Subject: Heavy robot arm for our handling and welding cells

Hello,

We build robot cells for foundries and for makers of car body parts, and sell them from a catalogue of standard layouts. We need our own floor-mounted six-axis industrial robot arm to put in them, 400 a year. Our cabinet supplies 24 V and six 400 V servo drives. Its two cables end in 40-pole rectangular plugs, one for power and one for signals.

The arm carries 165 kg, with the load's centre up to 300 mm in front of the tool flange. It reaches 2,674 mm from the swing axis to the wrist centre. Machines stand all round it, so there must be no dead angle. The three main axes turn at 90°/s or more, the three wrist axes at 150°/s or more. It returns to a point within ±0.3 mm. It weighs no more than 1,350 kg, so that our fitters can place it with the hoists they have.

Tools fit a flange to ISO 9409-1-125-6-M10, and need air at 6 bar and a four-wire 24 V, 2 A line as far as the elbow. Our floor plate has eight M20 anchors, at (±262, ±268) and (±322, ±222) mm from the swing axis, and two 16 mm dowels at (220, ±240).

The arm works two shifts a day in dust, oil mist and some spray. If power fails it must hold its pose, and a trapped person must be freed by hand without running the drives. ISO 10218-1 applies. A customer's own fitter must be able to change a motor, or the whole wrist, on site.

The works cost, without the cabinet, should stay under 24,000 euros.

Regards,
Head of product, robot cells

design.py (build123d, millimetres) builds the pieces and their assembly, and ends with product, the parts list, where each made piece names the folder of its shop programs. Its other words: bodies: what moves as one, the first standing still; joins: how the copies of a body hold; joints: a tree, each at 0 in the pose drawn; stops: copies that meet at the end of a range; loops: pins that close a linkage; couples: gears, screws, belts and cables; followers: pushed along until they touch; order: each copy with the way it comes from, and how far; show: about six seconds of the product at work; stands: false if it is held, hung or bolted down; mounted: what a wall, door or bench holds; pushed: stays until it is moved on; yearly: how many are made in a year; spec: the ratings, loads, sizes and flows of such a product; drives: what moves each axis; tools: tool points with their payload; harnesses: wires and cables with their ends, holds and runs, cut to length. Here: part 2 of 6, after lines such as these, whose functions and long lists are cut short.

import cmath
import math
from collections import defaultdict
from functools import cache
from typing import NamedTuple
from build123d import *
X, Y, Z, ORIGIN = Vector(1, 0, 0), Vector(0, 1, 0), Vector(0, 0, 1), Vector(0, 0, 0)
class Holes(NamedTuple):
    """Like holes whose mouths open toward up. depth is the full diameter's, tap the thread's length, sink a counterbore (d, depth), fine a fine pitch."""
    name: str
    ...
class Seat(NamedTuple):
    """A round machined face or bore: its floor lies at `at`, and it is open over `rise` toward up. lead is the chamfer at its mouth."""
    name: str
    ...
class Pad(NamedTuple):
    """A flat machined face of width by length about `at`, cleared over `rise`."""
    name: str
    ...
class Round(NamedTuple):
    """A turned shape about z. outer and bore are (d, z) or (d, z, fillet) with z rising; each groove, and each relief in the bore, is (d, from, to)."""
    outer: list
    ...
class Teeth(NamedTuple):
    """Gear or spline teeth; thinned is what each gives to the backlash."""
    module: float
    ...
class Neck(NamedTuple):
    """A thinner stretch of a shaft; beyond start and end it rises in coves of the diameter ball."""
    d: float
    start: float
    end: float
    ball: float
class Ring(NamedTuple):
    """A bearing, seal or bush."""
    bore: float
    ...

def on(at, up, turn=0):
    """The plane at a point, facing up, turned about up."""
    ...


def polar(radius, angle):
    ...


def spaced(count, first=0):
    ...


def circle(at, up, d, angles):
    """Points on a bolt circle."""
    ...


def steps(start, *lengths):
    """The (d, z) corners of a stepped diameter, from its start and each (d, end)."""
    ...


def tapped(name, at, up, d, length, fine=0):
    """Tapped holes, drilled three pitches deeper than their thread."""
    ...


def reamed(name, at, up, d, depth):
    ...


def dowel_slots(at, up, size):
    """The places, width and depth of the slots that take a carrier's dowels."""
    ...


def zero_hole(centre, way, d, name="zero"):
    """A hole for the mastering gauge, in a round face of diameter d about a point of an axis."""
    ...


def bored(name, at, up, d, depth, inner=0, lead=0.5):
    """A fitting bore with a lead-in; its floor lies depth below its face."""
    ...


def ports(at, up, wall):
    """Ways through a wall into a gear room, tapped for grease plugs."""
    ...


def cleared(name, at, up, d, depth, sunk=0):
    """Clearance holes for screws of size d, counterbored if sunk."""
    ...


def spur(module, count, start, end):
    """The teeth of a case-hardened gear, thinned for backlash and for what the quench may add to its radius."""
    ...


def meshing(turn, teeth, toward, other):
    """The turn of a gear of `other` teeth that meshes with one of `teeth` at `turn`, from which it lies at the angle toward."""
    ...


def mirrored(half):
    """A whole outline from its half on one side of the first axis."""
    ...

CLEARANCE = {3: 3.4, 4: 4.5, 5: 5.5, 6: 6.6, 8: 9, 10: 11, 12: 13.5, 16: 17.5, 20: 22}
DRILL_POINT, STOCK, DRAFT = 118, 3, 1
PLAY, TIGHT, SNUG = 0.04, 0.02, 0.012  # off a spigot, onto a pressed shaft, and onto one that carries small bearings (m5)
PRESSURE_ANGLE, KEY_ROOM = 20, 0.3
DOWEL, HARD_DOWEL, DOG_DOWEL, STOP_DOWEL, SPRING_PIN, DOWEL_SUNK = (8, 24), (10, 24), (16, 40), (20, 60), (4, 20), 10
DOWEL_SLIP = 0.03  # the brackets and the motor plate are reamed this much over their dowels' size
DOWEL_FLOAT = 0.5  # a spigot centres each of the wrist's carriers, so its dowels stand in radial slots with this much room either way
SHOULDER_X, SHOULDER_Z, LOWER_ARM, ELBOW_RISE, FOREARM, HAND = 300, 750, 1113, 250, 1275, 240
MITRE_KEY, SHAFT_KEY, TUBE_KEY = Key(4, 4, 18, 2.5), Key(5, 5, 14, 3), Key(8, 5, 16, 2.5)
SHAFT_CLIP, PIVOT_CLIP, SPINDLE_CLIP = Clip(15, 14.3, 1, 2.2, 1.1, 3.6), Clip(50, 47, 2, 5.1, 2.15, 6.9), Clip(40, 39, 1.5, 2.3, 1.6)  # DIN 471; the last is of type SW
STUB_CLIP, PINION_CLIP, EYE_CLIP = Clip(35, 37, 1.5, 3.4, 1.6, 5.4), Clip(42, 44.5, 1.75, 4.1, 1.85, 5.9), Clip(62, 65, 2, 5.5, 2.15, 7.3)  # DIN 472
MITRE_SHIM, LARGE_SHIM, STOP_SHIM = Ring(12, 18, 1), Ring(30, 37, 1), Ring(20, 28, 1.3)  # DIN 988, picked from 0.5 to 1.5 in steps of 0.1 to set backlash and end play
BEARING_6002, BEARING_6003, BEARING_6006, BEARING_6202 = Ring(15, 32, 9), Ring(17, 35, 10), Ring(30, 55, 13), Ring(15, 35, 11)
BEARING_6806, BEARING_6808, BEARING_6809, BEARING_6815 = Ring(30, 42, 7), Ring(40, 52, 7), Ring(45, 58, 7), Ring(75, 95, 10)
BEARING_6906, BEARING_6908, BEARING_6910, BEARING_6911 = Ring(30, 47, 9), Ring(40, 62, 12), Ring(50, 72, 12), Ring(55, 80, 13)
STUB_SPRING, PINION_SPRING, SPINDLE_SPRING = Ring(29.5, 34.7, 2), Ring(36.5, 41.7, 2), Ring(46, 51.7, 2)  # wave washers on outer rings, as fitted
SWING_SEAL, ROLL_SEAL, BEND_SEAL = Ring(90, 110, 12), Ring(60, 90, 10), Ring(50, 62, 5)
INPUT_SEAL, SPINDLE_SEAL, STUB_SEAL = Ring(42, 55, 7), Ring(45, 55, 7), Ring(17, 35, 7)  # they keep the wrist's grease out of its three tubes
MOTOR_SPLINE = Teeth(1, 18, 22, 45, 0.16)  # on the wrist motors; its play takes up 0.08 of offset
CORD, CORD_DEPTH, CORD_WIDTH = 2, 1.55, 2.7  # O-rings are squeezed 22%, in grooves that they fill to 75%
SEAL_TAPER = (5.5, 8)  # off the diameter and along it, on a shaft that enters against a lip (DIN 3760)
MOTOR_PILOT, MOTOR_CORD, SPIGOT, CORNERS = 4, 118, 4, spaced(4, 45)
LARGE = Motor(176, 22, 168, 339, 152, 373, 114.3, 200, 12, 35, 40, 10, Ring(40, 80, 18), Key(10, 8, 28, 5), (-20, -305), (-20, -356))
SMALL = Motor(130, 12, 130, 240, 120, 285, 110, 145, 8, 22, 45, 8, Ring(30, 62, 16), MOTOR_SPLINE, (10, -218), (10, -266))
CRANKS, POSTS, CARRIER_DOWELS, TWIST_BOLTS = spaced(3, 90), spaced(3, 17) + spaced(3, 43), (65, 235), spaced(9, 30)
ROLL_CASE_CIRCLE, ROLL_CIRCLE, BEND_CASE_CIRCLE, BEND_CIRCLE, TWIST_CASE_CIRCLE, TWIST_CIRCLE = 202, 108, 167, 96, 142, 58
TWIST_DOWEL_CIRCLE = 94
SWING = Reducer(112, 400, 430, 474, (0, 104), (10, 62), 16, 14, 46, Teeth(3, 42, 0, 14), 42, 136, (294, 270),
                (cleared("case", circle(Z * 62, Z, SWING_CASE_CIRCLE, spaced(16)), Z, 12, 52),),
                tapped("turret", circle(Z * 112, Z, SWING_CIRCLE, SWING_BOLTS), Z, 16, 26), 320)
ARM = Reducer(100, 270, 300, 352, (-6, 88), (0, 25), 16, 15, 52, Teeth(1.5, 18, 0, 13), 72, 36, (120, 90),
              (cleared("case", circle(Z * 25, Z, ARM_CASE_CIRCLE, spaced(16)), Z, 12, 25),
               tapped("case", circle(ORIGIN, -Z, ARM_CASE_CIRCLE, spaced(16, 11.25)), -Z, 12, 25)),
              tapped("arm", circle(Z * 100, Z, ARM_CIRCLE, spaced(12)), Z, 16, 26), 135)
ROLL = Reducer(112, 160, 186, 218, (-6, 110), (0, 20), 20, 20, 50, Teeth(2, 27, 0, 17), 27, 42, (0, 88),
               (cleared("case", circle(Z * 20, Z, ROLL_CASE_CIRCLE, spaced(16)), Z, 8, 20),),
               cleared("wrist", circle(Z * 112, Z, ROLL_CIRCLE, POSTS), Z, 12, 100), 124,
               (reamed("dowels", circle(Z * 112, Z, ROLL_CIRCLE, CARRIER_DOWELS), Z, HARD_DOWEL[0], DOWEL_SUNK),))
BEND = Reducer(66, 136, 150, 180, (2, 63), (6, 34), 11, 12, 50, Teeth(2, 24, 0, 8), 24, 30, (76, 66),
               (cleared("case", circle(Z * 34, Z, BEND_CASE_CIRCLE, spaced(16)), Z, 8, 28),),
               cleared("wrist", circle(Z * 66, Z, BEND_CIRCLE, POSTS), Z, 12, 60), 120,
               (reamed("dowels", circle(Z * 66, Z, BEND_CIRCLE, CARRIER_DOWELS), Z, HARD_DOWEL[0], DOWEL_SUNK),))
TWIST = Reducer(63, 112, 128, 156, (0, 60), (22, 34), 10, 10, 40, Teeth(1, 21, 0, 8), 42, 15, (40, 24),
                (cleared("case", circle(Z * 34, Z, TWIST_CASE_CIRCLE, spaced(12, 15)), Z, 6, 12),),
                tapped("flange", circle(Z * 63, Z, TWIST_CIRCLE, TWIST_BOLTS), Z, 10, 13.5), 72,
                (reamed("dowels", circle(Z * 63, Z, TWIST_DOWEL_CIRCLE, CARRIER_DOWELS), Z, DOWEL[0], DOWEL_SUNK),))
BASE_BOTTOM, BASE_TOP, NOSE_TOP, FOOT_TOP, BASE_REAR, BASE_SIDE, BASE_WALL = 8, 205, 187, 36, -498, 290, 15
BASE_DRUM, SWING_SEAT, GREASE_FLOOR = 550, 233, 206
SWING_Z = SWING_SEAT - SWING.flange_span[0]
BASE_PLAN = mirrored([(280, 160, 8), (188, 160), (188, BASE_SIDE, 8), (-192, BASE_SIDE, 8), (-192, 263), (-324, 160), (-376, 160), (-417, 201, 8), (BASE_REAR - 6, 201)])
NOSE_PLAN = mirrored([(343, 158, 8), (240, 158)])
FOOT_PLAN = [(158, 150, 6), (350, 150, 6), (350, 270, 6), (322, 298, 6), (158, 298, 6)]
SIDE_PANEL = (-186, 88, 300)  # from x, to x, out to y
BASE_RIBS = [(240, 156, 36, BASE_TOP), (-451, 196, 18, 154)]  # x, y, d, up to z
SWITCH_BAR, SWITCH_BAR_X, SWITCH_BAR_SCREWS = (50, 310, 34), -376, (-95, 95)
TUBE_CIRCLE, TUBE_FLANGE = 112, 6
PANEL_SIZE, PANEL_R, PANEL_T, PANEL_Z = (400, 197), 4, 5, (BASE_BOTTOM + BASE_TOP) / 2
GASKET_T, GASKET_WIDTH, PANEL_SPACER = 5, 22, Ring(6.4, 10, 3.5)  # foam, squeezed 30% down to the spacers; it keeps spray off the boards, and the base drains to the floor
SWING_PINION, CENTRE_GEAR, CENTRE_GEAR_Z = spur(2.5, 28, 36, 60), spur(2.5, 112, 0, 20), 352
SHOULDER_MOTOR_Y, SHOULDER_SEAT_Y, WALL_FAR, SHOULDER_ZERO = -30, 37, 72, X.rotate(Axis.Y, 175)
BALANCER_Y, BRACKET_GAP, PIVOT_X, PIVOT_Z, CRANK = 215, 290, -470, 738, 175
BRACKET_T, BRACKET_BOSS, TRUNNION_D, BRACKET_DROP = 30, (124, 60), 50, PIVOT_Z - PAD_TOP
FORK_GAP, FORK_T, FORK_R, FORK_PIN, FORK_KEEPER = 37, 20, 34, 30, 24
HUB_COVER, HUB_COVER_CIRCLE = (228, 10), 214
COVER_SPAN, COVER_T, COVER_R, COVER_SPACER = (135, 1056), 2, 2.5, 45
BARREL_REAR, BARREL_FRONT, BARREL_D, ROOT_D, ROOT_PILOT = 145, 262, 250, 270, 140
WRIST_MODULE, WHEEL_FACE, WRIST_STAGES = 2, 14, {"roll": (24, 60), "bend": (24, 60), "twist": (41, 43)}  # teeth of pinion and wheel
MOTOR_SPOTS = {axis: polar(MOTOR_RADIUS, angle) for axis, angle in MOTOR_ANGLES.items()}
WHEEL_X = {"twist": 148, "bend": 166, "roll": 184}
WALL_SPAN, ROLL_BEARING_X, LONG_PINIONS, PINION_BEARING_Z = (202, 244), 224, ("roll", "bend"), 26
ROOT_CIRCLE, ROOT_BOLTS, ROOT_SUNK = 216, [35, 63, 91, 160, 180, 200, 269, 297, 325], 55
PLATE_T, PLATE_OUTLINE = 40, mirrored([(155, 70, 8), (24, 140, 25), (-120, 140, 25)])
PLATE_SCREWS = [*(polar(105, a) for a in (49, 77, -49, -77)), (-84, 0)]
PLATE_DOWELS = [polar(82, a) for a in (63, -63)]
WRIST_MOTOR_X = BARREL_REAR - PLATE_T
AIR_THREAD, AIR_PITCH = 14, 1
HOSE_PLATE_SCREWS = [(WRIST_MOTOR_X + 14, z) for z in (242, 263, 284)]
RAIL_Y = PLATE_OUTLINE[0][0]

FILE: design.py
PLATE_HOLES = {h.name: h for h in (
    tapped("motors", [p for at in MOTOR_SPOTS.values() for p in circle(at, Z, SMALL.circle, CORNERS)], -Z, 8, 20),
    cleared("elbow", PLATE_SCREWS, -Z, 8, PLATE_T + 1, 9),
    Holes("dowels", [Vector(u, v) for u, v in PLATE_DOWELS], -Z, DOWEL[0] + DOWEL_SLIP, PLATE_T + 1, ream=True),
    tapped("hose bracket", [(RAIL_Y, z - ELBOW_RISE, x - WRIST_MOTOR_X) for x, z in HOSE_PLATE_SCREWS], X, 8, 16))}

# The forearm is one casting. Its z runs along axis 4 from over axis 3, and its y points up.
TUBE_D, TUBE_WALL, ROLL_X, ROOT_SPIGOT, ROOT_LEAD, NOSE_ROOM_D = 140, 10, 955, 8, 1, 124  # the wall bears 22 MPa with the payload
ROLL_SEAL_X, NOSE_PILOT_X, ROLL_ZERO = ROLL_X - 30, ROLL_X - 7, 79
FOREARM_SIDE = [*steps(BARREL_FRONT - ROOT_SPIGOT - STOCK, (ROOT_PILOT + 2 * STOCK, BARREL_FRONT - STOCK)), (ROOT_D, BARREL_FRONT - STOCK), (ROOT_D, 293, 2), (160, 293, 16), (160, 337),
                (158, 338), (158, 350), (TUBE_D + 2, 359), (TUBE_D + 2, 375), (TUBE_D, 376), (TUBE_D, 837), (TUBE_D + 2, 838), (TUBE_D + 2, 850), (156, 859),
                (156, ROLL_X - 23, 12), (ROLL.flange, ROLL_X - 23, 2), (ROLL.flange, ROLL_X + STOCK)]
FOREARM_ROOM = [(TUBE_D - 2 * TUBE_WALL, BARREL_FRONT - 30), (TUBE_D - 2 * TUBE_WALL, ROLL_SEAL_X - 16, 12), *steps(ROLL_SEAL_X - 16, (80, ROLL_SEAL_X + STOCK), (NOSE_ROOM_D - 2 * STOCK, ROLL_X + 20))]
BOSS_X, FOREARM_BOSS = (398, 571, 744), (22, 22)  # d, high
FOREARM_CUTS = [Seat("spigot end", Z * (BARREL_FRONT - ROOT_SPIGOT), -Z, ROOT_PILOT + 12, STOCK + 1),
                Seat("reducer face", Z * ROLL_X, Z, ROLL.flange + 6, STOCK + 1),
                bored("reducer pilot", Z * NOSE_PILOT_X, Z, ROLL.body, ROLL_X - NOSE_PILOT_X, lead=0.3),
                Seat("grease room", Z * ROLL_SEAL_X, Z, NOSE_ROOM_D, NOSE_PILOT_X - ROLL_SEAL_X + 1),
                bored("seal seat", Z * (ROLL_SEAL_X - ROLL_SEAL.width), Z, ROLL_SEAL.d, ROLL_SEAL.width, lead=1)]
ROOT_FACE = Seat("root face", Z * BARREL_FRONT, -Z, ROOT_D + 6, ROOT_SPIGOT + 1, ROOT_PILOT - PLAY)
FOREARM_HOLES = {h.name: h for h in (
    tapped("elbow", circle(Z * BARREL_FRONT, Z, ROOT_CIRCLE, ROOT_BOLTS), -Z, 12, 21),
    tapped("reducer", circle(Z * ROLL_X, Z, ROLL_CASE_CIRCLE, spaced(16)), Z, 8, 13),
    *(ports([(*polar(ROLL.flange / 2, a), ROLL_X - 14)], Vector(*polar(1, a)), 47)._replace(name=name) for name, a in (("inlet", 34), ("outlet", -34))),
    tapped("dress pack", [(0, TUBE_D / 2 + FOREARM_BOSS[1], z) for z in BOSS_X], Y, 8, 11),
    zero_hole(Z * (ROLL_X - 11), Vector(*polar(1, ROLL_ZERO)), ROLL.flange))}

# ---------------------------------------------------------------- sizes: wrist (origin where axes 4, 5 and 6 meet)

NECK_X = ROLL_X + ROLL.length - FOREARM
COLLAR_D, COLLAR_END, NECK_D, NECK_FLATS, HEAD_D, HEAD_NEAR, HEAD_FAR = 132, -170, 120, 94, 124, -52, 40
BELL = [(HEAD_D - 4, 16), (194, 33), (194, HEAD_FAR + STOCK)]  # d, y
SMALL_MITRE, LARGE_MITRE = Teeth(2.5, 17, 15, 36, 0.08), Teeth(2.5, 26, 24.5, 43, 0.08)  # front and back, from the cone's apex; each is set by a shim of its own
CARTRIDGE_D, CARTRIDGE_CIRCLE, SLEEVE_CIRCLE = 48, 64, 59
NECK_BORES, NECK_STEP, NECK_CIRCLE = (66, 67), 75, 78
WRIST_CUTS = [Seat("carrier face", X * NECK_X, -X, COLLAR_D + 6, 3 * STOCK + 1),
              bored("rear seat", X * -NECK_STEP, -X, NECK_BORES[1], -NECK_STEP - NECK_X, lead=1),
              Seat("front seat", X * -36, -X, NECK_BORES[0], -36 - NECK_X, fit=True),
              Seat("carrier face", Y * HEAD_FAR, Y, 200, STOCK + 1, 60),
              bored("gear room", Y * 20, Y, BEND.spigot[0], HEAD_FAR - 20),
              Seat("trunnion face", Y * HEAD_NEAR, -Y, HEAD_D + 6, 10),
              Seat("trunnion bore", Y * -32, -Y, CARTRIDGE_D, 21, fit=True),
              Seat("O-ring recess", Y * (HEAD_NEAR + CORD_DEPTH), -Y, CARTRIDGE_D + 2 * CORD_WIDTH, CORD)]
BEND_TURN = 30  # the neck's bore passes between two of the carrier's screws
BEND_AT = on(Y * (HEAD_FAR + BEND.length), -Y, 180 + BEND_TURN)
WRIST_HOLES = {h.name: h for h in (
    tapped("roll carrier", circle(X * NECK_X, X, ROLL_CIRCLE, POSTS), -X, 12, 19),
    tapped("neck sleeve", circle(X * NECK_X, -X, NECK_CIRCLE, spaced(6)), -X, 4, 12),
    tapped("bend carrier", [BEND_AT.from_local_coords(p) for p in BEND.carrier_holes.at], Y, 12, 16),
    *(ports([way * (HEAD_D / 2) + Y * -12], way, 23)._replace(name=name) for name, way in (("inlet", Z), ("outlet", X))),
    zero_hole(X * (NECK_X + 22), Vector(0, *polar(1, ROLL_ZERO)), COLLAR_D),
    zero_hole(Y * (HEAD_NEAR + 10), Z, HEAD_D - 2, "bend zero"),
    tapped("trunnion", circle(Y * HEAD_NEAR, -Y, CARTRIDGE_CIRCLE, spaced(6, 30)), -Y, 5, 9.5))}
ROLL_SLOTS = dowel_slots(circle(X * NECK_X, X, ROLL_CIRCLE, CARRIER_DOWELS), -X, HARD_DOWEL)
BEND_SLOTS = dowel_slots([BEND_AT.from_local_coords(p) for p in BEND.dowels[0].at], Y, HARD_DOWEL)
CHEEK_SIZE, CHEEK_X, CHEEK_R = (232, 132), 52, 48
CHEEK_INNER, CHEEK_OUTER, TRAIN_FLOOR, RIM_Y, GEAR_COVER_Y, GEAR_COVER_WALL, GEAR_COVER_R = -62, -83, -88, -105, -110, 4, 6
NOSE_D, NOSE_SPAN, BRIDGE_R, TWIST_X = 190, (135, 190), 33, 146
RING_D, RING_SPAN, SIDE_D, SIDE_Y, SIDE_FRONT, BEND_COVER_CIRCLE = 224, (42, 72), 200, 112, 173, 191
TRAIN_GEAR, IDLER_GEAR, SECOND_SHAFT_X = spur(2, 25, 0, 14), spur(2, 30, 0, 14), 100
IDLER_REACH = TRAIN_GEAR.module * (TRAIN_GEAR.count + IDLER_GEAR.count) / 2
IDLER_ANGLE = math.degrees(math.acos(SECOND_SHAFT_X / 2 / IDLER_REACH))
IDLER_X, IDLER_Z = polar(IDLER_REACH, IDLER_ANGLE)
SUPPORT_D, SUPPORT_FLANGE, SUPPORT_CIRCLE, SUPPORT_SCREWS = 80, (100, 5), 90, spaced(5)[1:]
SUPPORT_AT, SUPPORT_LENGTH = on(Y * (CHEEK_INNER - 1), -Y, IDLER_ANGLE), CHEEK_INNER - 1 - TRAIN_FLOOR
TRAIN_PORTS, TRAIN_PORT_Y = [(50, 44), (118, 38)], (CHEEK_INNER + CHEEK_OUTER) / 2  # x and z at which they open into the spur gears' room
GEAR_COVER_SCREWS, GEAR_COVER_SCREW_Y = (22, 96), -94
GEAR_COVER_DEPTH, GEAR_COVER_LEAD, GEAR_COVER_CORD_Y = 24, 1, -100
GEAR_COVER_HOLES = [Holes("rim", [Vector(x - CHEEK_X, s * CHEEK_SIZE[1] / 2, CHEEK_OUTER - GEAR_COVER_SCREW_Y) for x in GEAR_COVER_SCREWS], Y * s, CLEARANCE[4], 6, sink=(8, 2.2))
                    for s in (-1, 1)]
TILT_CUTS = [Pad("rim", (CHEEK_X, RIM_Y, 0), -Y, CHEEK_SIZE[0] + 6, CHEEK_SIZE[1] + 6, STOCK + 1),
             *(Seat("gear room", (x, TRAIN_FLOOR, z), -Y, d, 18) for x, z, d in ((0, 0, SUPPORT_FLANGE[0] + 2), (IDLER_X, IDLER_Z, 68), (SECOND_SHAFT_X, 0, 76), (*TRAIN_PORTS[1], 20))),
             bored("support bore", Y * (CHEEK_INNER + 1), -Y, SUPPORT_D, SUPPORT_LENGTH + 2, lead=1),
             Seat("sleeve face", (SECOND_SHAFT_X, TRAIN_FLOOR + 8, 0), -Y, 71, 9),
             bored("sleeve bore", (SECOND_SHAFT_X, -30, 0), -Y, CARTRIDGE_D, 50),
             Pad("cover face", ((SIDE_FRONT - SIDE_D / 2) / 2, SIDE_Y, 0), Y, SIDE_FRONT + SIDE_D / 2 + 6, SIDE_D + 6, STOCK + 1),
             Seat("reducer face", Y * RING_SPAN[1], Y, BEND.flange + 2, SIDE_Y - RING_SPAN[1] + 1, 130),
             bored("reducer pilot", Y * (RING_SPAN[0] - 1), Y, BEND.body, 31, lead=0.3),
             Seat("nose face", X * NOSE_SPAN[1], X, NOSE_D + 6, 3 * STOCK, 140),
             Seat("reducer face", X * (TWIST_X + TWIST.flange_span[0]), X, TWIST.flange + 2, 23, 110),
             bored("reducer pilot", X * (TWIST_X - 2), X, TWIST.body, 24, 40, 0.3)]
TILT_HOLES = {h.name: h for h in (
    tapped("bend case", [BEND_AT.from_local_coords(p) for p in BEND.case_holes[0].at], Y, 8, 14),
    tapped("bend cover", circle(Y * SIDE_Y, Y, BEND_COVER_CIRCLE, spaced(6)), Y, 4, 9),
    tapped("twist case", circle(X * (TWIST_X + TWIST.flange_span[0]), X, TWIST_CASE_CIRCLE, spaced(12, 15)), X, 6, 15),
    tapped("sleeve", circle((SECOND_SHAFT_X, TRAIN_FLOOR + 8, 0), -Y, SLEEVE_CIRCLE, CORNERS), -Y, 4, 10),
    *(ports([(125, 0, s * BRIDGE_R)], Z * s, 8)._replace(name=name) for name, s in (("inlet", 1), ("outlet", -1))),
    Holes("idler pin", [Vector(IDLER_X, TRAIN_FLOOR, IDLER_Z)], -Y, 15, 19, ream=True),
    tapped("support", [SUPPORT_AT.from_local_coords(p) for p in circle(Z * SUPPORT_LENGTH, Z, SUPPORT_CIRCLE, SUPPORT_SCREWS)], -Y, 4, 10),
    ports([(x, TRAIN_PORT_Y, CHEEK_SIZE[1] / 2) for x, _ in TRAIN_PORTS], Z, 28),
    Holes("grease ways", [Vector(x, TRAIN_FLOOR, z) for x, z in TRAIN_PORTS], -Y, 6, TRAIN_PORT_Y - TRAIN_FLOOR),
    zero_hole(Y * TRAIN_PORT_Y, Z, CHEEK_SIZE[1]),
    zero_hole(X * (NOSE_SPAN[1] - 10), Z, NOSE_D - 2, "twist zero"),
    *(tapped(f"cover {side}", [(x, GEAR_COVER_SCREW_Y, s * (CHEEK_SIZE[1] / 2 - GEAR_COVER_WALL)) for x in GEAR_COVER_SCREWS], Z * s, 4, 10)
      for side, s in (("top", 1), ("bottom", -1))))}
# The tool face is ISO 9409-1-125-6-M10.
FLANGE_SEAT = TWIST_X + TWIST.length - HAND
FLANGE_WEB = 9
TOOL_FLANGE = Round(steps(-48, (160, 0)), steps(-48, (134, FLANGE_SEAT), (TWIST.spigot[0], FLANGE_SEAT + FLANGE_WEB), (76, -11), (80, 0)), 1)
TOOL_FLANGE_HOLES = [tapped("tool", circle(ORIGIN, Z, 125, spaced(6)), Z, 10, 16), reamed("tool dowels", circle(ORIGIN, Z, 125, (90, 270)), Z, 10, 12),
                     cleared("carrier", circle(Z * (FLANGE_SEAT + FLANGE_WEB), Z, TWIST_CIRCLE, [a + 180 for a in TWIST_BOLTS]), Z, 10, FLANGE_WEB + 1)]
TOOL_FLANGE_ZERO = zero_hole(Z * -24, Y, TOOL_FLANGE.outer[0][0])
TWIST_SLOTS = dowel_slots(circle(Z * FLANGE_SEAT, Z, TWIST_DOWEL_CIRCLE, [a + 180 for a in CARRIER_DOWELS]), -Z, DOWEL)
FLANGE_CAP = Round(steps(0, (80 + 4 * TIGHT, 3)))  # a core plug: it is pierced and renewed when the flange comes off

# ---------------------------------------------------------------- sizes: gears, shafts and sleeves

ROD_D, MITRE_SEAT, TWIST_TUBE, BEND_TUBE, ROLL_TUBE = 15, MITRE_SHIM.bore, (22, 16), (32, 25), (45, 36)
SHAFT_END, KEY_INSET, LEAD_IN, END_GAP, SPLINE_MOUTH = 2.5, 11, 0.35, 1, 3
# A small mitre gear is pushed onto its key, and clamped on its shim by an end screw. Along its shaft, z counts from the cone's apex.
ROD_END, MITRE_SHOULDER = SMALL_MITRE.start + END_GAP, SMALL_MITRE.end + MITRE_SHIM.width
MITRE_KEYWAY, MITRE_THREAD = (MITRE_KEY, MITRE_SEAT, (ROD_END + SMALL_MITRE.end) / 2), tapped("end screw", [Z * ROD_END], -Z, 4, 11)
# The long shafts slide into their wheels by involute splines, which enter one after the other from the thinnest on.
SPLINES = {"twist": Teeth(0.5, 42, 0, 25), "bend": Teeth(0.8, 38, 0, 16), "roll": Teeth(1, 43, 0, 16)}
NECKS = {axis: Neck(module * (count - 2.5) - 0.2, end, end + length, ball)  # into which the hob runs out
         for (axis, (module, count, _, end, _)), length, ball in zip(SPLINES.items(), (6, 8, 9), (4, 6, 6))}
ROD_X, BEND_TUBE_X, ROLL_TUBE_X = 150, 180, 225
# The neck's cartridge is a sleeve with the bend spindle in it, and the twist stub in that. The thrust of each gear goes through ball bearings to a
# shoulder, and a wave washer keeps it there. These are the places of their bearings, from the apex.
SPINDLE_BEARINGS, STUB_BEARINGS = (44, 51, 159), (48, 136)
SPINDLE_SEAL_Z, SPINDLE_CLIP_Z, SPINDLE_END = SPINDLE_BEARINGS[1] + BEARING_6809.width + 1, SPINDLE_BEARINGS[2] + BEARING_6808.width, 171
STUB_CLIP_Z, STUB_BACK, STUB_TAIL = STUB_BEARINGS[0] - STUB_SPRING.width - STUB_CLIP.thickness, STUB_BEARINGS[1] + BEARING_6003.width, (16.5, 25)
# The twist shaft is fast on its stub, and whirls at 5000 rpm; it runs to 3375. The bend shaft floats between two splines, and whirls at 5500; it runs to 1450.
ROD_LENGTH, BEND_TUBE_LENGTH, ROLL_TUBE_LENGTH = FOREARM - STUB_BACK - ROD_X, FOREARM - STUB_BACK - 2 - BEND_TUBE_X, ROLL_X - 9 - ROLL_TUBE_X
BEND_SPLINES, BEND_NECKS = ([near, near._replace(start=BEND_TUBE_LENGTH - near.end, end=BEND_TUBE_LENGTH - near.start)] for near in (SPLINES["bend"], NECKS["bend"]))
PIN_INSET = 13  # tube and stub are pressed together in a fixture that keeps their pin holes in line
STUB_PIN, ROD_PIN = (Holes("pin", [Vector(TWIST_TUBE[0] / 2, 0, z)], X, SPRING_PIN[0], TWIST_TUBE[0] + 1) for z in (STUB_BACK + PIN_INSET, ROD_LENGTH - PIN_INSET))
ROD_HOLES = [reamed("stub", [Z * ROD_LENGTH], Z, STUB_TAIL[0], STUB_TAIL[1] + 2), ROD_PIN]
CARTRIDGE_Y, CARTRIDGE_LENGTH, TRAIN_NOSE, END_PLAY = -MITRE_SHOULDER, 51, 1, 0.1
TRAIN_CLIP_Z = TRAIN_NOSE + TRAIN_GEAR.end - TRAIN_FLOOR
CROSS_KEYS = [MITRE_KEYWAY, (SHAFT_KEY, ROD_D, (TRAIN_CLIP_Z - TRAIN_FLOOR) / 2)]
ROLL_KEYS = [(TUBE_KEY, ROLL_TUBE[0], ROLL_TUBE_LENGTH - KEY_INSET)]
IDLER_SEAT = TRAIN_NOSE + (IDLER_GEAR.end - BEARING_6202.width) / 2
IDLER_CLIP_Z = IDLER_SEAT + BEARING_6202.width
CENTRE_GEAR_CIRCLE, CENTRE_GEAR_BORE, CENTRE_GEAR_WEB, PINION_START = 120, 102, 13, 6
# A guard pipe with a boot stands on the cable tube: it shields the twisting harness up to its clamp, and keeps out what runs off the table.
CABLE_TUBE_TOP, PIPE_SPIGOT, GUARD_PIPE = 192, 18, Ring(84, 88, 332)
CABLE_TUBE = Round([*steps(-22, (SWING_SEAL.bore - PLAY, 0), (130, TUBE_FLANGE), (SWING_SEAL.bore, CABLE_TUBE_TOP - SEAL_TAPER[1])), (SWING_SEAL.bore - SEAL_TAPER[0] + 1, CABLE_TUBE_TOP),
                    *steps(CABLE_TUBE_TOP, (GUARD_PIPE.bore - 0.2, CABLE_TUBE_TOP + PIPE_SPIGOT))], steps(-22, (78, CABLE_TUBE_TOP + PIPE_SPIGOT)), 1)
CABLE_TUBE_HOLES = cleared("base", circle(Z * TUBE_FLANGE, Z, TUBE_CIRCLE, spaced(4)), Z, 6, TUBE_FLANGE + 1)
CENTRE_BLANK = Round(steps(0, (CENTRE_GEAR.module * (CENTRE_GEAR.count + 2), CENTRE_GEAR.end)), steps(0, (CENTRE_GEAR_BORE, CENTRE_GEAR_WEB), (230, CENTRE_GEAR.end)))
CENTRE_GEAR_HOLES = cleared("input", circle(Z * CENTRE_GEAR_WEB, Z, CENTRE_GEAR_CIRCLE, spaced(6)), Z, 6, CENTRE_GEAR_WEB + 1)
SWING_INPUT_HOLES = tapped("centre gear", circle(Z * (CENTRE_GEAR_Z - SWING_Z), Z, CENTRE_GEAR_CIRCLE, spaced(6)), Z, 6, 14)
MITRE_PILOT = 36  # behind this the large mitre gear is centred on its shaft; before it, splined
BEND_INPUT_SPLINE = Teeth(*MOTOR_SPLINE[:2], *(HEAD_FAR + BEND.length - END_GAP - z for z in (MITRE_PILOT, LARGE_MITRE.start + 3)))
BEND_INPUT_THREAD = tapped("end screw", [Z * BEND_INPUT_SPLINE.end], Z, 8, 20)
IDLER_TURN = meshing(180, TRAIN_GEAR.count, IDLER_ANGLE, IDLER_GEAR.count)
SECOND_SHAFT_TURN = meshing(IDLER_TURN, IDLER_GEAR.count, -IDLER_ANGLE, TRAIN_GEAR.count)
TWIST_INPUT_TURN, TWIST_APEX = 180 - SECOND_SHAFT_TURN, SECOND_SHAFT_X - TWIST_X
TWIST_INPUT_THREAD = MITRE_THREAD._replace(at=[Z * (TWIST_APEX + ROD_END)])
INPUT_START = SHOULDER_SEAT_Y - SHOULDER_MOTOR_Y
INPUT_TEETH = spur(*ARM.sun[:2], INPUT_START, INPUT_START + ARM.sun.end)
CHIP_ROOM = (43, 37.5, 41.65)  # the keyway is slotted into it
INPUT_BLANK = Round([*steps(PINION_START, (54, 43)), (32, 51), *steps(51, (ARM.sun.module * (ARM.sun.count + 2), INPUT_TEETH.end))],
                    steps(PINION_START, (LARGE.shaft, LARGE.shaft_length + 2), (12, INPUT_TEETH.end)), grooves=[(22, 51, INPUT_START)], reliefs=[CHIP_ROOM])
WHEEL_TEETH = {axis: spur(WRIST_MODULE, count, 0, WHEEL_FACE) for axis, (_, count) in WRIST_STAGES.items()}
PINION_TEETH = {axis: spur(WRIST_MODULE, WRIST_STAGES[axis][0], x - 1 - WRIST_MOTOR_X, x + WHEEL_FACE + 1 - WRIST_MOTOR_X) for axis, x in WHEEL_X.items()}
PINION_JOURNAL, PINION_BEARINGS = BEARING_6806.bore + SNUG, (PINION_BEARING_Z, WALL_SPAN[0] - WRIST_MOTOR_X)
WHEEL_STEP = WHEEL_X["bend"] - WHEEL_X["twist"]
LARGE_WASHER, SMALL_WASHER = (Round(steps(0, (d, thick)), steps(0, (bore, thick))) for bore, d, thick in ((11, 44, 4), (9, 28, 3)))
MITRE_WASHER, MITRE_WASHER_HOLE = Round(steps(0, (18, 3))), cleared("end screw", [ORIGIN], -Z, 4, 4)
# The support sleeve comes out with its seal and bearing, by two screws in its jacking threads. Its flange is cut away for the idler.
SUPPORT_LIP, SUPPORT_BEARING_Z, SUPPORT_CORD, SUPPORT_CORD_Z, SUPPORT_FLAT = 1.3, 6.8, 77, 4, 21
SUPPORT_END, SUPPORT_CLIP_Z = SUPPORT_LENGTH + SUPPORT_FLANGE[1], SUPPORT_BEARING_Z + BEARING_6910.width + 0.2
SUPPORT = Round(steps(0, (SUPPORT_D - TIGHT, SUPPORT_LENGTH), (SUPPORT_FLANGE[0], SUPPORT_END)),
                steps(0, (56, SUPPORT_LIP), (BEND_SEAL.d, SUPPORT_BEARING_Z), (BEARING_6910.seat, SUPPORT_END)),
                0.4, [(SUPPORT_D - 2 * CORD_DEPTH, SUPPORT_CORD_Z, SUPPORT_CORD_Z + CORD_WIDTH)])
SUPPORT_HOLES = [cleared("tilt body", circle(Z * SUPPORT_END, Z, SUPPORT_CIRCLE, SUPPORT_SCREWS), Z, 4, SUPPORT_FLANGE[1] + 1),
                 tapped("jacking", circle(Z * SUPPORT_END, Z, SUPPORT_CIRCLE, (90, 270)), Z, 4, SUPPORT_FLANGE[1] + 2)]
TRUNNION = Round(steps(0, (CARTRIDGE_D - PLAY, 15), (78, 25), (BEARING_6910.bore - SNUG, CARTRIDGE_LENGTH)),
                 steps(0, (BEARING_6002.d, BEARING_6002.width), (29, CARTRIDGE_LENGTH - BEARING_6002.width - END_PLAY), (BEARING_6002.d, CARTRIDGE_LENGTH)),
                 grooves=[PIVOT_CLIP.groove(CARTRIDGE_LENGTH - SUPPORT_LENGTH + SUPPORT_CLIP_Z)])
TRUNNION_HOLES = cleared("housing", circle(Z * 25, Z, CARTRIDGE_CIRCLE, spaced(6, 30)), Z, 5, 11, 6)
SLEEVE = Round(steps(0, (CARTRIDGE_D - PLAY, CARTRIDGE_LENGTH - 8), (70, CARTRIDGE_LENGTH)), TRUNNION.bore)
SLEEVE_HOLES = cleared("tilt body", circle(Z * CARTRIDGE_LENGTH, Z, SLEEVE_CIRCLE, CORNERS), Z, 4, 9, 4.5)
# The neck sleeve's flange centres the roll carrier, and lies free in its recess. The shim under it sets the bend spindle's gear.
NECK_SHIM, NECK_FLANGE_T, NECK_CORD, NECK_CORD_Z = Ring(NECK_BORES[1] + 0.5, ROLL.spigot[1] - 1, 1), 5, 64, 199
NECK_SEAT = NECK_SHIM.width - NECK_X
NECK_END = NECK_SEAT + NECK_FLANGE_T
NECK_SLEEVE = Round([*steps(SPINDLE_BEARINGS[0] - 1, (NECK_BORES[0] - TIGHT, 183)), *steps(185, (NECK_BORES[1] - TIGHT, NECK_SEAT), (ROLL.spigot[1] - PLAY, NECK_END))],
                    steps(SPINDLE_BEARINGS[0] - 1, (BEARING_6809.d, SPINDLE_SEAL_Z - 1), (SPINDLE_SEAL.d, SPINDLE_SEAL_Z + SPINDLE_SEAL.width),
                          (47, SPINDLE_BEARINGS[2] - SPINDLE_SPRING.width), (BEARING_6808.d, SPINDLE_END), (54, NECK_END)),
                    0.4, [(NECK_BORES[1] - 2 * CORD_DEPTH, NECK_CORD_Z, NECK_CORD_Z + CORD_WIDTH)])
NECK_SLEEVE_HOLES = [cleared("housing", circle(Z * NECK_END, Z, NECK_CIRCLE, spaced(6)), Z, 4, NECK_FLANGE_T + 1),
                     tapped("jacking", circle(Z * NECK_END, Z, NECK_CIRCLE, (90, 270)), Z, 4, NECK_FLANGE_T + 2)]
IDLER_PIN = Round(steps(-17, (ROD_D + 2 * TIGHT, 0), (20, IDLER_SEAT), (ROD_D + SNUG, IDLER_CLIP_Z + SHAFT_END)), grooves=[SHAFT_CLIP.groove(IDLER_CLIP_Z)])
BEND_GASKET, BEND_GASKET_FITTED = Ring(BEND.flange + 2, SIDE_D, 1), 0.85
BEND_GASKET_HOLES = [polar(BEND_COVER_CIRCLE / 2, a) for a in spaced(6)]
BEND_COVER = Round(steps(-3, (BEND.flange + 1.8, 0), (SIDE_D, 5)), chamfer=1)
BEND_COVER_HOLES = cleared("tilt body", circle(Z * 5, Z, BEND_COVER_CIRCLE, spaced(6)), Z, 4, 6)
BEND_COVER_PORTS = ports(circle(Z * 5, Z, 140, (90, 270)), Z, 8)
HUB_LID = Round(steps(0, (HUB_COVER[0] - 0.4, HUB_COVER[1])), chamfer=1)
HUB_LID_HOLES = cleared("arm", circle(Z * HUB_COVER[1], Z, HUB_COVER_CIRCLE, spaced(6)), Z, 5, HUB_COVER[1] + 1, 5.5)


def tip(teeth):
    return teeth.module * (teeth.count + 2)


def spline_bore(spline):
    return spline.module * (spline.count - 2)


def spline_way(spline, start, end):
    """The bore that a long shaft's spline is broached in; a cone at its end leads the shaft in."""
    return [*steps(start, (spline_bore(spline), end - SPLINE_MOUTH)), (spline_bore(spline) + 2 * SPLINE_MOUTH, end)]


def pinion_blank(teeth, hub, washer, *bores):
    """A pinion that a motor carries: z is measured from the motor's flange; its end washer lies in a counterbore."""
    return Round(steps(PINION_START, (hub, teeth.start), (tip(teeth), teeth.end)), steps(PINION_START, *bores, (washer.outer[0][0] + 2, teeth.end)))


def long_pinion_blank(teeth):
    """A pinion between two bearings of its own."""
    (rear, front), width = PINION_BEARINGS, BEARING_6806.width
    return Round(steps(rear, (PINION_JOURNAL, rear + width), (34, teeth.start), (tip(teeth), teeth.end), (34, front), (PINION_JOURNAL, front + width)),
                 steps(rear, (spline_bore(MOTOR_SPLINE), 52), (22, front + width)))

def mitre_outside(teeth, across, *hub):
    """The tip cone, the rim of diameter across, the back cone and the steps of the hub of a 45 degree bevel gear, with the apex at the origin."""
    pitch, step = teeth.module * teeth.count / 2, teeth.module / math.sqrt(2)
    slope, back = (pitch + step) / (pitch - step), pitch + 1.4 * step
    return [(2 * teeth.start * slope, teeth.start), (across, across / 2 / slope), (across, 2 * pitch - across / 2), (4 * pitch - 2 * back, back), *steps(back, *hub)]


# The long shafts' tubes are bought ground to h6, so the bore that grips the roll shaft is under size.
ROLL_SHAFT, BEND_SHAFT, TWIST_SHAFT = (Round(steps(0, (d, length)), steps(0, (bore, length)), LEAD_IN)
                                       for (d, bore), length in ((ROLL_TUBE, ROLL_TUBE_LENGTH), (BEND_TUBE, BEND_TUBE_LENGTH), (TWIST_TUBE, ROD_LENGTH)))
BEND_SPINDLE = Round([*mitre_outside(LARGE_MITRE, NECK_BORES[0] - 0.5, (49, SPINDLE_BEARINGS[0]), (BEARING_6809.bore + SNUG, 68)),
                      *steps(72, (43.5, SPINDLE_BEARINGS[2]), (BEARING_6808.bore + SNUG, SPINDLE_END))],
                     [*steps(LARGE_MITRE.start, (BEARING_6003.d, STUB_BACK)), *spline_way(SPLINES["bend"], STUB_BACK, SPINDLE_END)],
                     0.4, [SPINDLE_CLIP.groove(SPINDLE_CLIP_Z)], [STUB_CLIP.groove(STUB_CLIP_Z)])
TWIST_STUB = Round([*steps(ROD_END, (MITRE_SEAT, MITRE_SHOULDER), (BEARING_6003.bore + SNUG, STUB_BEARINGS[0] + BEARING_6003.width), (21, STUB_BEARINGS[1]), (BEARING_6003.bore + SNUG, STUB_BACK - 1)),
                    *steps(STUB_BACK - 0.2, (STUB_TAIL[0] + 2 * TIGHT, STUB_BACK + STUB_TAIL[1]))], (), LEAD_IN)
CROSS_SHAFT = Round(steps(ROD_END, (MITRE_SEAT, MITRE_SHOULDER + 0.3), (ROD_D + SNUG, MITRE_SHOULDER + BEARING_6002.width), (19, -TRAIN_FLOOR - BEARING_6002.width), (ROD_D + SNUG, TRAIN_CLIP_Z + SHAFT_END)),
                    (), LEAD_IN, [SHAFT_CLIP.groove(TRAIN_CLIP_Z)])
SWING_PINION_BLANK = pinion_blank(SWING_PINION, 56, LARGE_WASHER, (LARGE.shaft, LARGE.shaft_length + END_GAP))
PINION_BLANKS = {**{axis: long_pinion_blank(PINION_TEETH[axis]) for axis in LONG_PINIONS},
                 "twist": pinion_blank(PINION_TEETH["twist"], 40, SMALL_WASHER, (SMALL.shaft, MOTOR_SPLINE.start + END_GAP), (spline_bore(MOTOR_SPLINE), SMALL.shaft_length + END_GAP))}
# Each wheel runs in the back of the next; the twist wheel's other end runs in the motor plate, which closes the stack.
TWIST_TAIL, ROLL_HUB = BARREL_REAR - BEARING_6906.width - WHEEL_X["twist"], ROLL_BEARING_X - WHEEL_X["roll"]
WHEEL_ENDS = {"twist": WHEEL_STEP + BEARING_6906.width, "bend": WHEEL_STEP + 2 * BEARING_6908.width, "roll": ROLL_HUB + BEARING_6911.width + 3}
WHEEL_BLANKS = {
    "twist": Round(steps(TWIST_TAIL, (BEARING_6906.bore + SNUG, TWIST_TAIL + BEARING_6906.width + LARGE_SHIM.width), (35, 0), (tip(WHEEL_TEETH["twist"]), WHEEL_FACE),
                         (35, WHEEL_STEP), (BEARING_6906.bore + SNUG, WHEEL_ENDS["twist"])),
                   [*steps(TWIST_TAIL, (24, 2)), *spline_way(SPLINES["twist"], 2, WHEEL_ENDS["twist"])]),
    "bend": Round(steps(0, (tip(WHEEL_TEETH["bend"]), WHEEL_FACE), (46, WHEEL_STEP), (BEARING_6908.bore + SNUG, WHEEL_ENDS["bend"])),
                  [*steps(0, (BEARING_6906.d, BEARING_6906.width), (42, 11)), *spline_way(SPLINES["bend"], 11, WHEEL_ENDS["bend"])]),
    "roll": Round(steps(0, (tip(WHEEL_TEETH["roll"]), WHEEL_FACE), (80, WHEEL_STEP), (BEARING_6815.bore + SNUG, WHEEL_STEP + BEARING_6815.width + 2), (62, ROLL_HUB), (BEARING_6911.bore + SNUG, WHEEL_ENDS["roll"])),
                  steps(0, (BEARING_6908.d, 2 * BEARING_6908.width), (56, 2 * BEARING_6908.width + 2), (spline_bore(SPLINES["roll"]), WHEEL_ENDS["roll"])))}
TRAIN_BLANK = Round(steps(-TRAIN_NOSE, (25, 0), (tip(TRAIN_GEAR), TRAIN_GEAR.end)), steps(-TRAIN_NOSE, (ROD_D, TRAIN_GEAR.end)), 0.3)
IDLER_BLANK = Round(steps(0, (tip(IDLER_GEAR), IDLER_GEAR.end)), steps(0, (31, IDLER_SEAT - TRAIN_NOSE), (BEARING_6202.seat, IDLER_GEAR.end)), 0.3)
SMALL_MITRE_BLANK = Round(mitre_outside(SMALL_MITRE, 45.4, (28, SMALL_MITRE.end)), steps(SMALL_MITRE.start, (MITRE_SEAT, SMALL_MITRE.end)))
LARGE_MITRE_BLANK = Round(mitre_outside(LARGE_MITRE, 67.9, (42, LARGE_MITRE.end)),
                          steps(LARGE_MITRE.start, (29, LARGE_MITRE.start + 3), (spline_bore(MOTOR_SPLINE), MITRE_PILOT), (BEND.journal, LARGE_MITRE.end)))

# ---------------------------------------------------------------- sizes: balancer (z from its pivot toward the arm)

PIVOT, CRANK_PIN = Vector(PIVOT_X, BALANCER_Y, PIVOT_Z), Vector(SHOULDER_X - CRANK, BALANCER_Y, SHOULDER_Z)
EYE_Z, LOCK_NUT_T = (CRANK_PIN - PIVOT).length, 12
# The rod's eye has z along the crank pin, and its shank toward -x. Its roller bearing is rated for 64 kN: 90000 h at ten moves a minute.
EYE, EYE_BEARING, EYE_RACE, EYE_SHANK = Ring(56, 80, 34), Ring(FORK_PIN, 62, 25), 55, (85, 40)
EYE_SEAT, EYE_CLIP_Z = ((EYE.width + s * EYE_BEARING.width) / 2 for s in (-1, 1))
EYE_CUTS = [bored("bearing seat", Z * EYE_SEAT, Z, EYE_BEARING.d, EYE.width - EYE_SEAT), Seat("shoulder", -Z, Z, EYE.bore, EYE_SEAT + 1)]
EYE_PORT = Vector(*polar(1, 125))  # the grease port lies between flank and shank, where the ring bends least
EYE_HOLES = [tapped("rod", [(-EYE_SHANK[0], 0, EYE.width / 2)], -X, 24, 36), ports([EYE_PORT * (EYE.d / 2) + Z * (EYE.width / 2)], EYE_PORT, (EYE.d - EYE_BEARING.d) / 2)]
EYE_SPACER = Round(*(steps(0, (d, (FORK_GAP - EYE_BEARING.width) / 2)) for d in (38, FORK_PIN + 0.2)), 0.3)
# Nitrogen at 125 bar on the rod's side of the piston pulls with 26 kN when the arm is upright, and with 34 kN at the end of its 152 of stroke.
CAN_D, CAN_SPAN, CAN_BORE, BORE_SPAN, PIVOT_EYE = 110, (75, 470), 63, (225, 440), Ring(TRUNNION_D, 124, 35)
PISTON_SPAN, PULL_ROD_D, PULL_ROD_STUD = (230, 265), 36, (492, 542)
PIVOT_CLIP_Z = BRACKET_GAP + BRACKET_BOSS[1] + 0.3
PIVOT_SHAFT = Round(steps(0, (TRUNNION_D - 2 * PLAY, 357)), chamfer=1, grooves=[PIVOT_CLIP.groove(PIVOT_CLIP_Z)])
PIVOT_SHAFT_HOLES = Holes("head", [ORIGIN], -Z, 20, 27, ream=True)
PIVOT_HEAD = Round(steps(-22, (90, 0), (PIVOT_SHAFT_HOLES.d + 3 * TIGHT, 25)), chamfer=1)
PIVOT_SPACER = Ring(TRUNNION_D + 1, 60, (BRACKET_GAP - BRACKET_BOSS[1] - PIVOT_EYE.width) / 2 - 0.3)
CRANK_PIN_LENGTH = FORK_GAP + 2 * FORK_T
FORK_BOLT = Round(steps(-6, (62, 0), (FORK_PIN + TIGHT, CRANK_PIN_LENGTH)), chamfer=1)
FORK_BOLT_HOLES = cleared("keeper", [(FORK_KEEPER, 0, -6)], -Z, 6, 6)

# ---------------------------------------------------------------- sizes: connector panel (x across, y up, z into the base)

PANEL_AT = on((BASE_REAR - PANEL_SPACER.width - PANEL_T, 0, PANEL_Z), X)
SOCKET_X, SOCKET_SIZE, SOCKET_CUTOUT, SOCKET_SCREWS = {"power": -158, "signal": 158}, (44, 112, 76), (36, 84), [(u, v) for u in (-16, 16) for v in (-51, 51)]
SOCKET_INSERT, SOCKET_PINS = 10, [(u, v) for v in range(35, -36, -10) for u in (-13, -6.5, 0, 6.5, 13)]
SOCKET_HOLES = tapped("panel", SOCKET_SCREWS, Z, 5, 10)
BOARD_SIZE, BOARD_T, BOARD_HOLE, BOARD_SPACER, BOARD_Y = (170, 64), 1.6, 3.2, 8, {"encoder": 38, "brake": -38}
BOARD_SCREWS = [(u, v) for u in (-80, 0, 80) for v in (-27, 27)]
CELL_AT, CELL_PEGS, CELL_WINDOW = (-42, 13), 17, (60, 30)
LID_SIZE, LID_R, LID_RIM, LID_LIP, LID_DEPTH = (204, 162, 15), 10, 14, 3, 12  # guards the cell and the brakes' buttons, and comes off by hand
LID_GASKET_T, LID_RECESS = 3, 2  # foam, squeezed 33% when the lip meets the panel
LID_SEAT, LID_ROOM = ([size - 2 * inset for size in LID_SIZE[:2]] for inset in (LID_LIP, LID_RIM))
LID_SCREWS = [(s * (LID_SIZE[0] - LID_RIM - LID_LIP) / 2, v) for s in (-1, 1) for v in (-40, 40)]
LID_HOLES = cleared("panel", [(u, v, -LID_RECESS) for u, v in LID_SCREWS], Z, 4, LID_SIZE[2])
EARTH_WASHER = Ring(6.4, 11, 0.7)
FITTING_HEIGHT, FITTING_STUD, USER_STUD = 22, 12, 15
BUTTONS, BUTTON_HOLE = [(22 * k, -17) for k in range(-3, 4)], 14  # the first is held while one of the other six lifts its brake
PANEL_HOLES = {h.name: h for h in (
    tapped("boards", [(u, y + v, PANEL_T) for y in BOARD_Y.values() for u, v in BOARD_SCREWS], Z, 3, PANEL_T + 2),
    tapped("lid", LID_SCREWS, -Z, 4, PANEL_T + 2),
    tapped("air", [(114, -50, PANEL_T)], Z, AIR_THREAD, PANEL_T + 3, AIR_PITCH),
    tapped("earth", [(-112, -55, PANEL_T)], Z, 6, PANEL_T + 2))}
BOARD_SPACER_HOLES, COVER_SPACER_HOLES = Holes("board", [Z * BOARD_SPACER], Z, 3, 6, 5.5), tapped("cover", [Z * COVER_SPACER], Z, 6, 12)


# ---------------------------------------------------------------- sketches and features

def level(z):
    return Plane.XY.offset(z)


def side(y):
    """The plane of x and z at y; it faces -y."""
    return Plane.XZ.offset(-y)


def outline(plane, corners):
    """A polygon whose corners are (u, v) or (u, v, radius)."""
    turning = sum(a[0] * b[1] - a[1] * b[0] for a, b in zip(corners, [*corners[1:], corners[0]]))
    with BuildSketch(plane) as sketch:
        Polygon(*[c[:2] for c in corners][::1 if turning > 0 else -1], align=None)
        for u, v, radius in (c for c in corners if len(c) == 3):
            fillet(sketch.vertices().sort_by_distance((u, v, 0))[0], radius)
    return sketch.sketch


def discs(plane, d, *centres):
    with BuildSketch(plane) as sketch:
        with Locations(*(centres or [(0, 0)])):
            Circle(d / 2)
    return sketch.sketch


def oblongs(plane, width, length, radius, *centres):
    with BuildSketch(plane) as sketch:
        with Locations(*(centres or [(0, 0)])):
            RectangleRounded(width, length, radius)
    return sketch.sketch


def drafted(sketch, amount):
    """Extrudes a sketch with foundry draft, against its normal if amount is negative."""
    for face in sketch.faces():
        extrude(face if amount > 0 else -face, abs(amount), taper=DRAFT)


def spun(corners, plane=Plane.XY, mode=Mode.ADD):
    """Revolves a closed section of (d, z) or (d, z, fillet) corners about the plane's normal."""
    section = Plane(plane.origin, plane.x_dir, -plane.y_dir)
    revolve(outline(section, [(c[0] / 2, *c[1:]) for c in corners]), Axis(plane.origin, plane.z_dir), mode=mode)


def sleeve(bore, d, start, end, plane=Plane.XY, mode=Mode.ADD):
    spun([(bore, start), (d, start), (d, end), (bore, end)], plane, mode)


def contours(shape):
    """The outer and the inner contour of a turned shape, with its square outside corners chamfered."""
    def broken(corners, sense):
        path = [(corners[0][0] - sense * 99, corners[0][1]), *corners, (corners[-1][0] - sense * 99, corners[-1][1])]
        out = []
        for before, corner, after in zip(path, path[1:], path[2:]):
            here, a, b = (complex(p[0] / 2, p[1]) for p in (corner, before, after))
            a, b = (here - a) / abs(here - a), (b - here) / abs(b - here)
            square = (b / a).imag * sense > 0.999
            out += [(2 * p.real, p.imag) for p in (here - a * shape.chamfer, here + b * shape.chamfer)] if square else [corner]
        return out
    return broken(shape.outer, 1), broken(shape.bore, -1) if shape.bore else []


def grooved(*grooves):
    for d, start, end in grooves:
        sleeve(d, 2 * d, start, end, mode=Mode.SUBTRACT)


def turned(shape):
    outer, bore = contours(shape)
    spun([*outer, *reversed(bore or [(0, outer[0][1]), (0, outer[-1][1])])])
    grooved(*shape.grooves)
    for relief in shape.reliefs:
        sleeve(0, *relief, mode=Mode.SUBTRACT)


def drill_size(holes):
    return round((holes.d - holes.pitch) * 10 + 0.01) / 10 if holes.tap else round(2 * holes.d) / 2 - 0.25 if holes.ream else holes.d


def drill_depth(holes):
    return holes.depth + 0.5 * holes.ream


@cache
def hole_shape(holes):
    """One hole, with its mouth at the origin, down to the drill's point."""
    drill, depth = drill_size(holes), drill_depth(holes)
    widths = [holes.sink] if holes.sink else []
    widths += [(holes.d, holes.tap or holes.depth)] if drill != holes.d else []
    with BuildPart() as hole:
        spun([(0, STOCK), *steps(STOCK, *((d, -z) for d, z in widths), (drill, -depth)), (0, -depth - drill / 2 / math.tan(math.radians(DRILL_POINT / 2)))])
    return hole.part


def drilled(*groups):
    add([on(at, holes.up).location * hole_shape(holes._replace(name="", at=None, up=None)) for holes in groups for at in holes.at], mode=Mode.SUBTRACT)


def pad_outline(pad, corner=2):
    return oblongs(on(pad.at, pad.up, pad.turn), pad.width, pad.length, corner)


def cut_shape(cut):
    """The room that a seat or pad leaves."""
    with BuildPart() as room:
        if isinstance(cut, Seat):
            mouth = [(cut.d, cut.rise - 1 - cut.lead), (cut.d + 2 * cut.lead + 2, cut.rise)] if cut.lead else [(cut.d, cut.rise)]
            spun([(cut.inner, 0), (cut.d, 0), *mouth, (cut.inner, cut.rise)], on(cut.at, cut.up))
        else:
            extrude(pad_outline(cut), cut.rise)
    return room.part


def machined(cuts):
    for cut in cuts:
        add(cut_shape(cut), mode=Mode.SUBTRACT)


def half_tooth(module, count, radius, thinned):
    """Half the angle, in radians, that an involute tooth takes at a radius."""
    pitch, pressure = module * count / 2, math.radians(PRESSURE_ANGLE)
    roll = math.acos(min(pitch * math.cos(pressure) / radius, 1))
    return (math.pi * module / 2 - thinned) / (2 * pitch) + math.tan(pressure) - pressure - math.tan(roll) + roll


def gear_outline(teeth, turn=0, over=0):
    """An involute spur gear with a tooth on +x, or turned from there."""
    module, count = teeth[:2]
    root, top = module * (count / 2 - 1.25), tip(teeth) / 2 + over
    foot = max(root, module * count / 2 * math.cos(math.radians(PRESSURE_ANGLE)))
    flank = [(r, math.degrees(half_tooth(module, count, r, teeth.thinned))) for r in (root, foot, (foot + top) / 2, top)]
    edges = []
    for middle in spaced(count, turn):
        rising, falling = ([polar(r, middle + s * a) for r, a in flank] for s in (-1, 1))
        edges += [Edge.make_three_point_arc(*rising[1:]), Edge.make_line(rising[3], falling[3]), Edge.make_three_point_arc(*falling[:0:-1]),
                  Edge.make_line(falling[0], polar(root, middle + 360 / count - flank[0][1]))]
        edges += [Edge.make_line(*rising[:2]), Edge.make_line(*falling[:2])] if foot > root else []
    face = Face(Wire(edges))
    return level(teeth.start) * (face if face.normal_at().Z > 0 else -face)


def hobbed(teeth):
    gaps = discs(level(teeth.start), tip(teeth) + 4).face().cut(gear_outline(teeth, over=0.2))
    extrude(gaps, teeth.end - teeth.start, dir=Z, mode=Mode.SUBTRACT)


def hub_spline(spline, start):
    """A hub's spline: the shaft's teeth at their full thickness, with room over their tips."""
    return gear_outline(spline._replace(start=start, thinned=0), over=spline.module / 4)


def splined(spline, blank):
    extrude(hub_spline(spline, blank.bore[0][1]), blank.bore[-1][1] - blank.bore[0][1], mode=Mode.SUBTRACT)


def mitre_flank(teeth):
    """Points up one flank of a gap on +x, from root to beyond the tip, at the heel; all flank lines run to the apex."""
    cone, count = teeth.module * teeth.count / math.sqrt(2), teeth.count * math.sqrt(2)
    foot, top = cone * math.cos(math.radians(PRESSURE_ANGLE)), cone + 1.3 * teeth.module
    flank = [cmath.rect(r, math.pi / count - half_tooth(teeth.module, count, r, teeth.thinned)) for r in (foot + (top - foot) * k / 4 for k in range(5))]
    root = cone - 1.25 * teeth.module
    flank.insert(0, complex(root, flank[0].imag - 0.1 * (flank[0].real - root)))
    return [Vector(p.real / math.sqrt(2), p.imag, (2 * cone - p.real) / math.sqrt(2)) for p in flank]


def bevelled(teeth):
    """Straight teeth, milled: the shop has no spiral bevel generator"""
    flank = mitre_flank(teeth)
    gap = [*flank, *(Vector(p.X, -p.Y, p.Z) for p in reversed(flank))]
    cutter = Solid.make_loft([Wire.make_polygon([p * share for p in gap]) for share in (0.5, 1.1)], ruled=True)
    with PolarLocations(0, teeth.count, 180 / teeth.count):
        add(cutter, mode=Mode.SUBTRACT)


def keyway_top(key, bore):
    return bore / 2 - key.depth + key.height + KEY_ROOM


def broached(key, bore, start, end):
    """A hub's keyway, on +x."""
    top = keyway_top(key, bore)
    extrude(outline(level(start), mirrored([(0, key.width / 2), (top, key.width / 2)])), end - start, mode=Mode.SUBTRACT)


def key_seat(key, d, z):
    """The floor of a keyway on the +x side of a shaft."""
    return Plane((d / 2 - key.depth, 0, z), Z, X)


def slot(plane, length, width):
    with BuildSketch(plane) as sketch:
        SlotOverall(length, width)
    return sketch.sketch


def slotted(key, d, z):
    extrude(slot(key_seat(key, d, z), key.length, key.width), key.height, mode=Mode.SUBTRACT)


def slot_floors(slots):
    """The floors of slots that point at an axis through the origin."""
    return [slot(Plane(at - slots.up * slots.depth, at - slots.up * at.dot(slots.up), slots.up), slots.d + 2 * DOWEL_FLOAT, slots.d) for at in slots.at]


def prism(plane, flats, sides):
    with BuildSketch(plane) as sketch:
        RegularPolygon(flats / 2, sides, major_radius=False, rotation=180 / sides)
    return sketch.sketch


# ---------------------------------------------------------------- castings: the skin as cast, the cored rooms, then the machining

def casting(skin, rooms, cuts, holes):
    with BuildPart() as piece:
        add(skin)
        add(rooms, mode=Mode.SUBTRACT)
        machined(cuts)
        drilled(*holes.values())
    return piece.part


@cache
def base_skin():
    with BuildPart() as skin:
        drafted(outline(level(BASE_BOTTOM), BASE_PLAN), BASE_TOP - BASE_BOTTOM)
        drafted(discs(level(BASE_BOTTOM), BASE_DRUM), BASE_TOP - BASE_BOTTOM)
        drafted(outline(level(BASE_BOTTOM), NOSE_PLAN), NOSE_TOP - BASE_BOTTOM)
        drafted(outline(level(BASE_BOTTOM), mirrored([(x, SIDE_PANEL[2], 6) for x in SIDE_PANEL[:2]])), BASE_TOP - BASE_BOTTOM)
        for sx, sy in ((1, 1), (1, -1), (-1, 1), (-1, -1)):
            foot = outline(level(BASE_BOTTOM), [(sx * x, sy * y, r) for x, y, r in FOOT_PLAN])
            drafted(foot, FOOT_TOP - BASE_BOTTOM)
            drafted(foot, -BASE_BOTTOM - STOCK)
        drafted(discs(level(BASE_TOP), SWING.flange + 1), SWING_SEAT + STOCK - BASE_TOP)
        spun([(0, SWING_SEAT + 9), (SWING.carrier + 10, SWING_SEAT + 9), (SWING.carrier + 6, GREASE_FLOOR - 3, 6), (142, GREASE_FLOOR - 3),
              (138, GREASE_FLOOR + STOCK), (0, GREASE_FLOOR + STOCK)], mode=Mode.SUBTRACT)
        drafted(oblongs(level(BASE_TOP), *SWITCH_BAR[:2], 5, (SWITCH_BAR_X, 0)), 1 + STOCK)
        for x, y, d, top in BASE_RIBS:
            drafted(discs(level(BASE_BOTTOM), d, (x, y), (x, -y)), top - BASE_BOTTOM)
    return skin.part
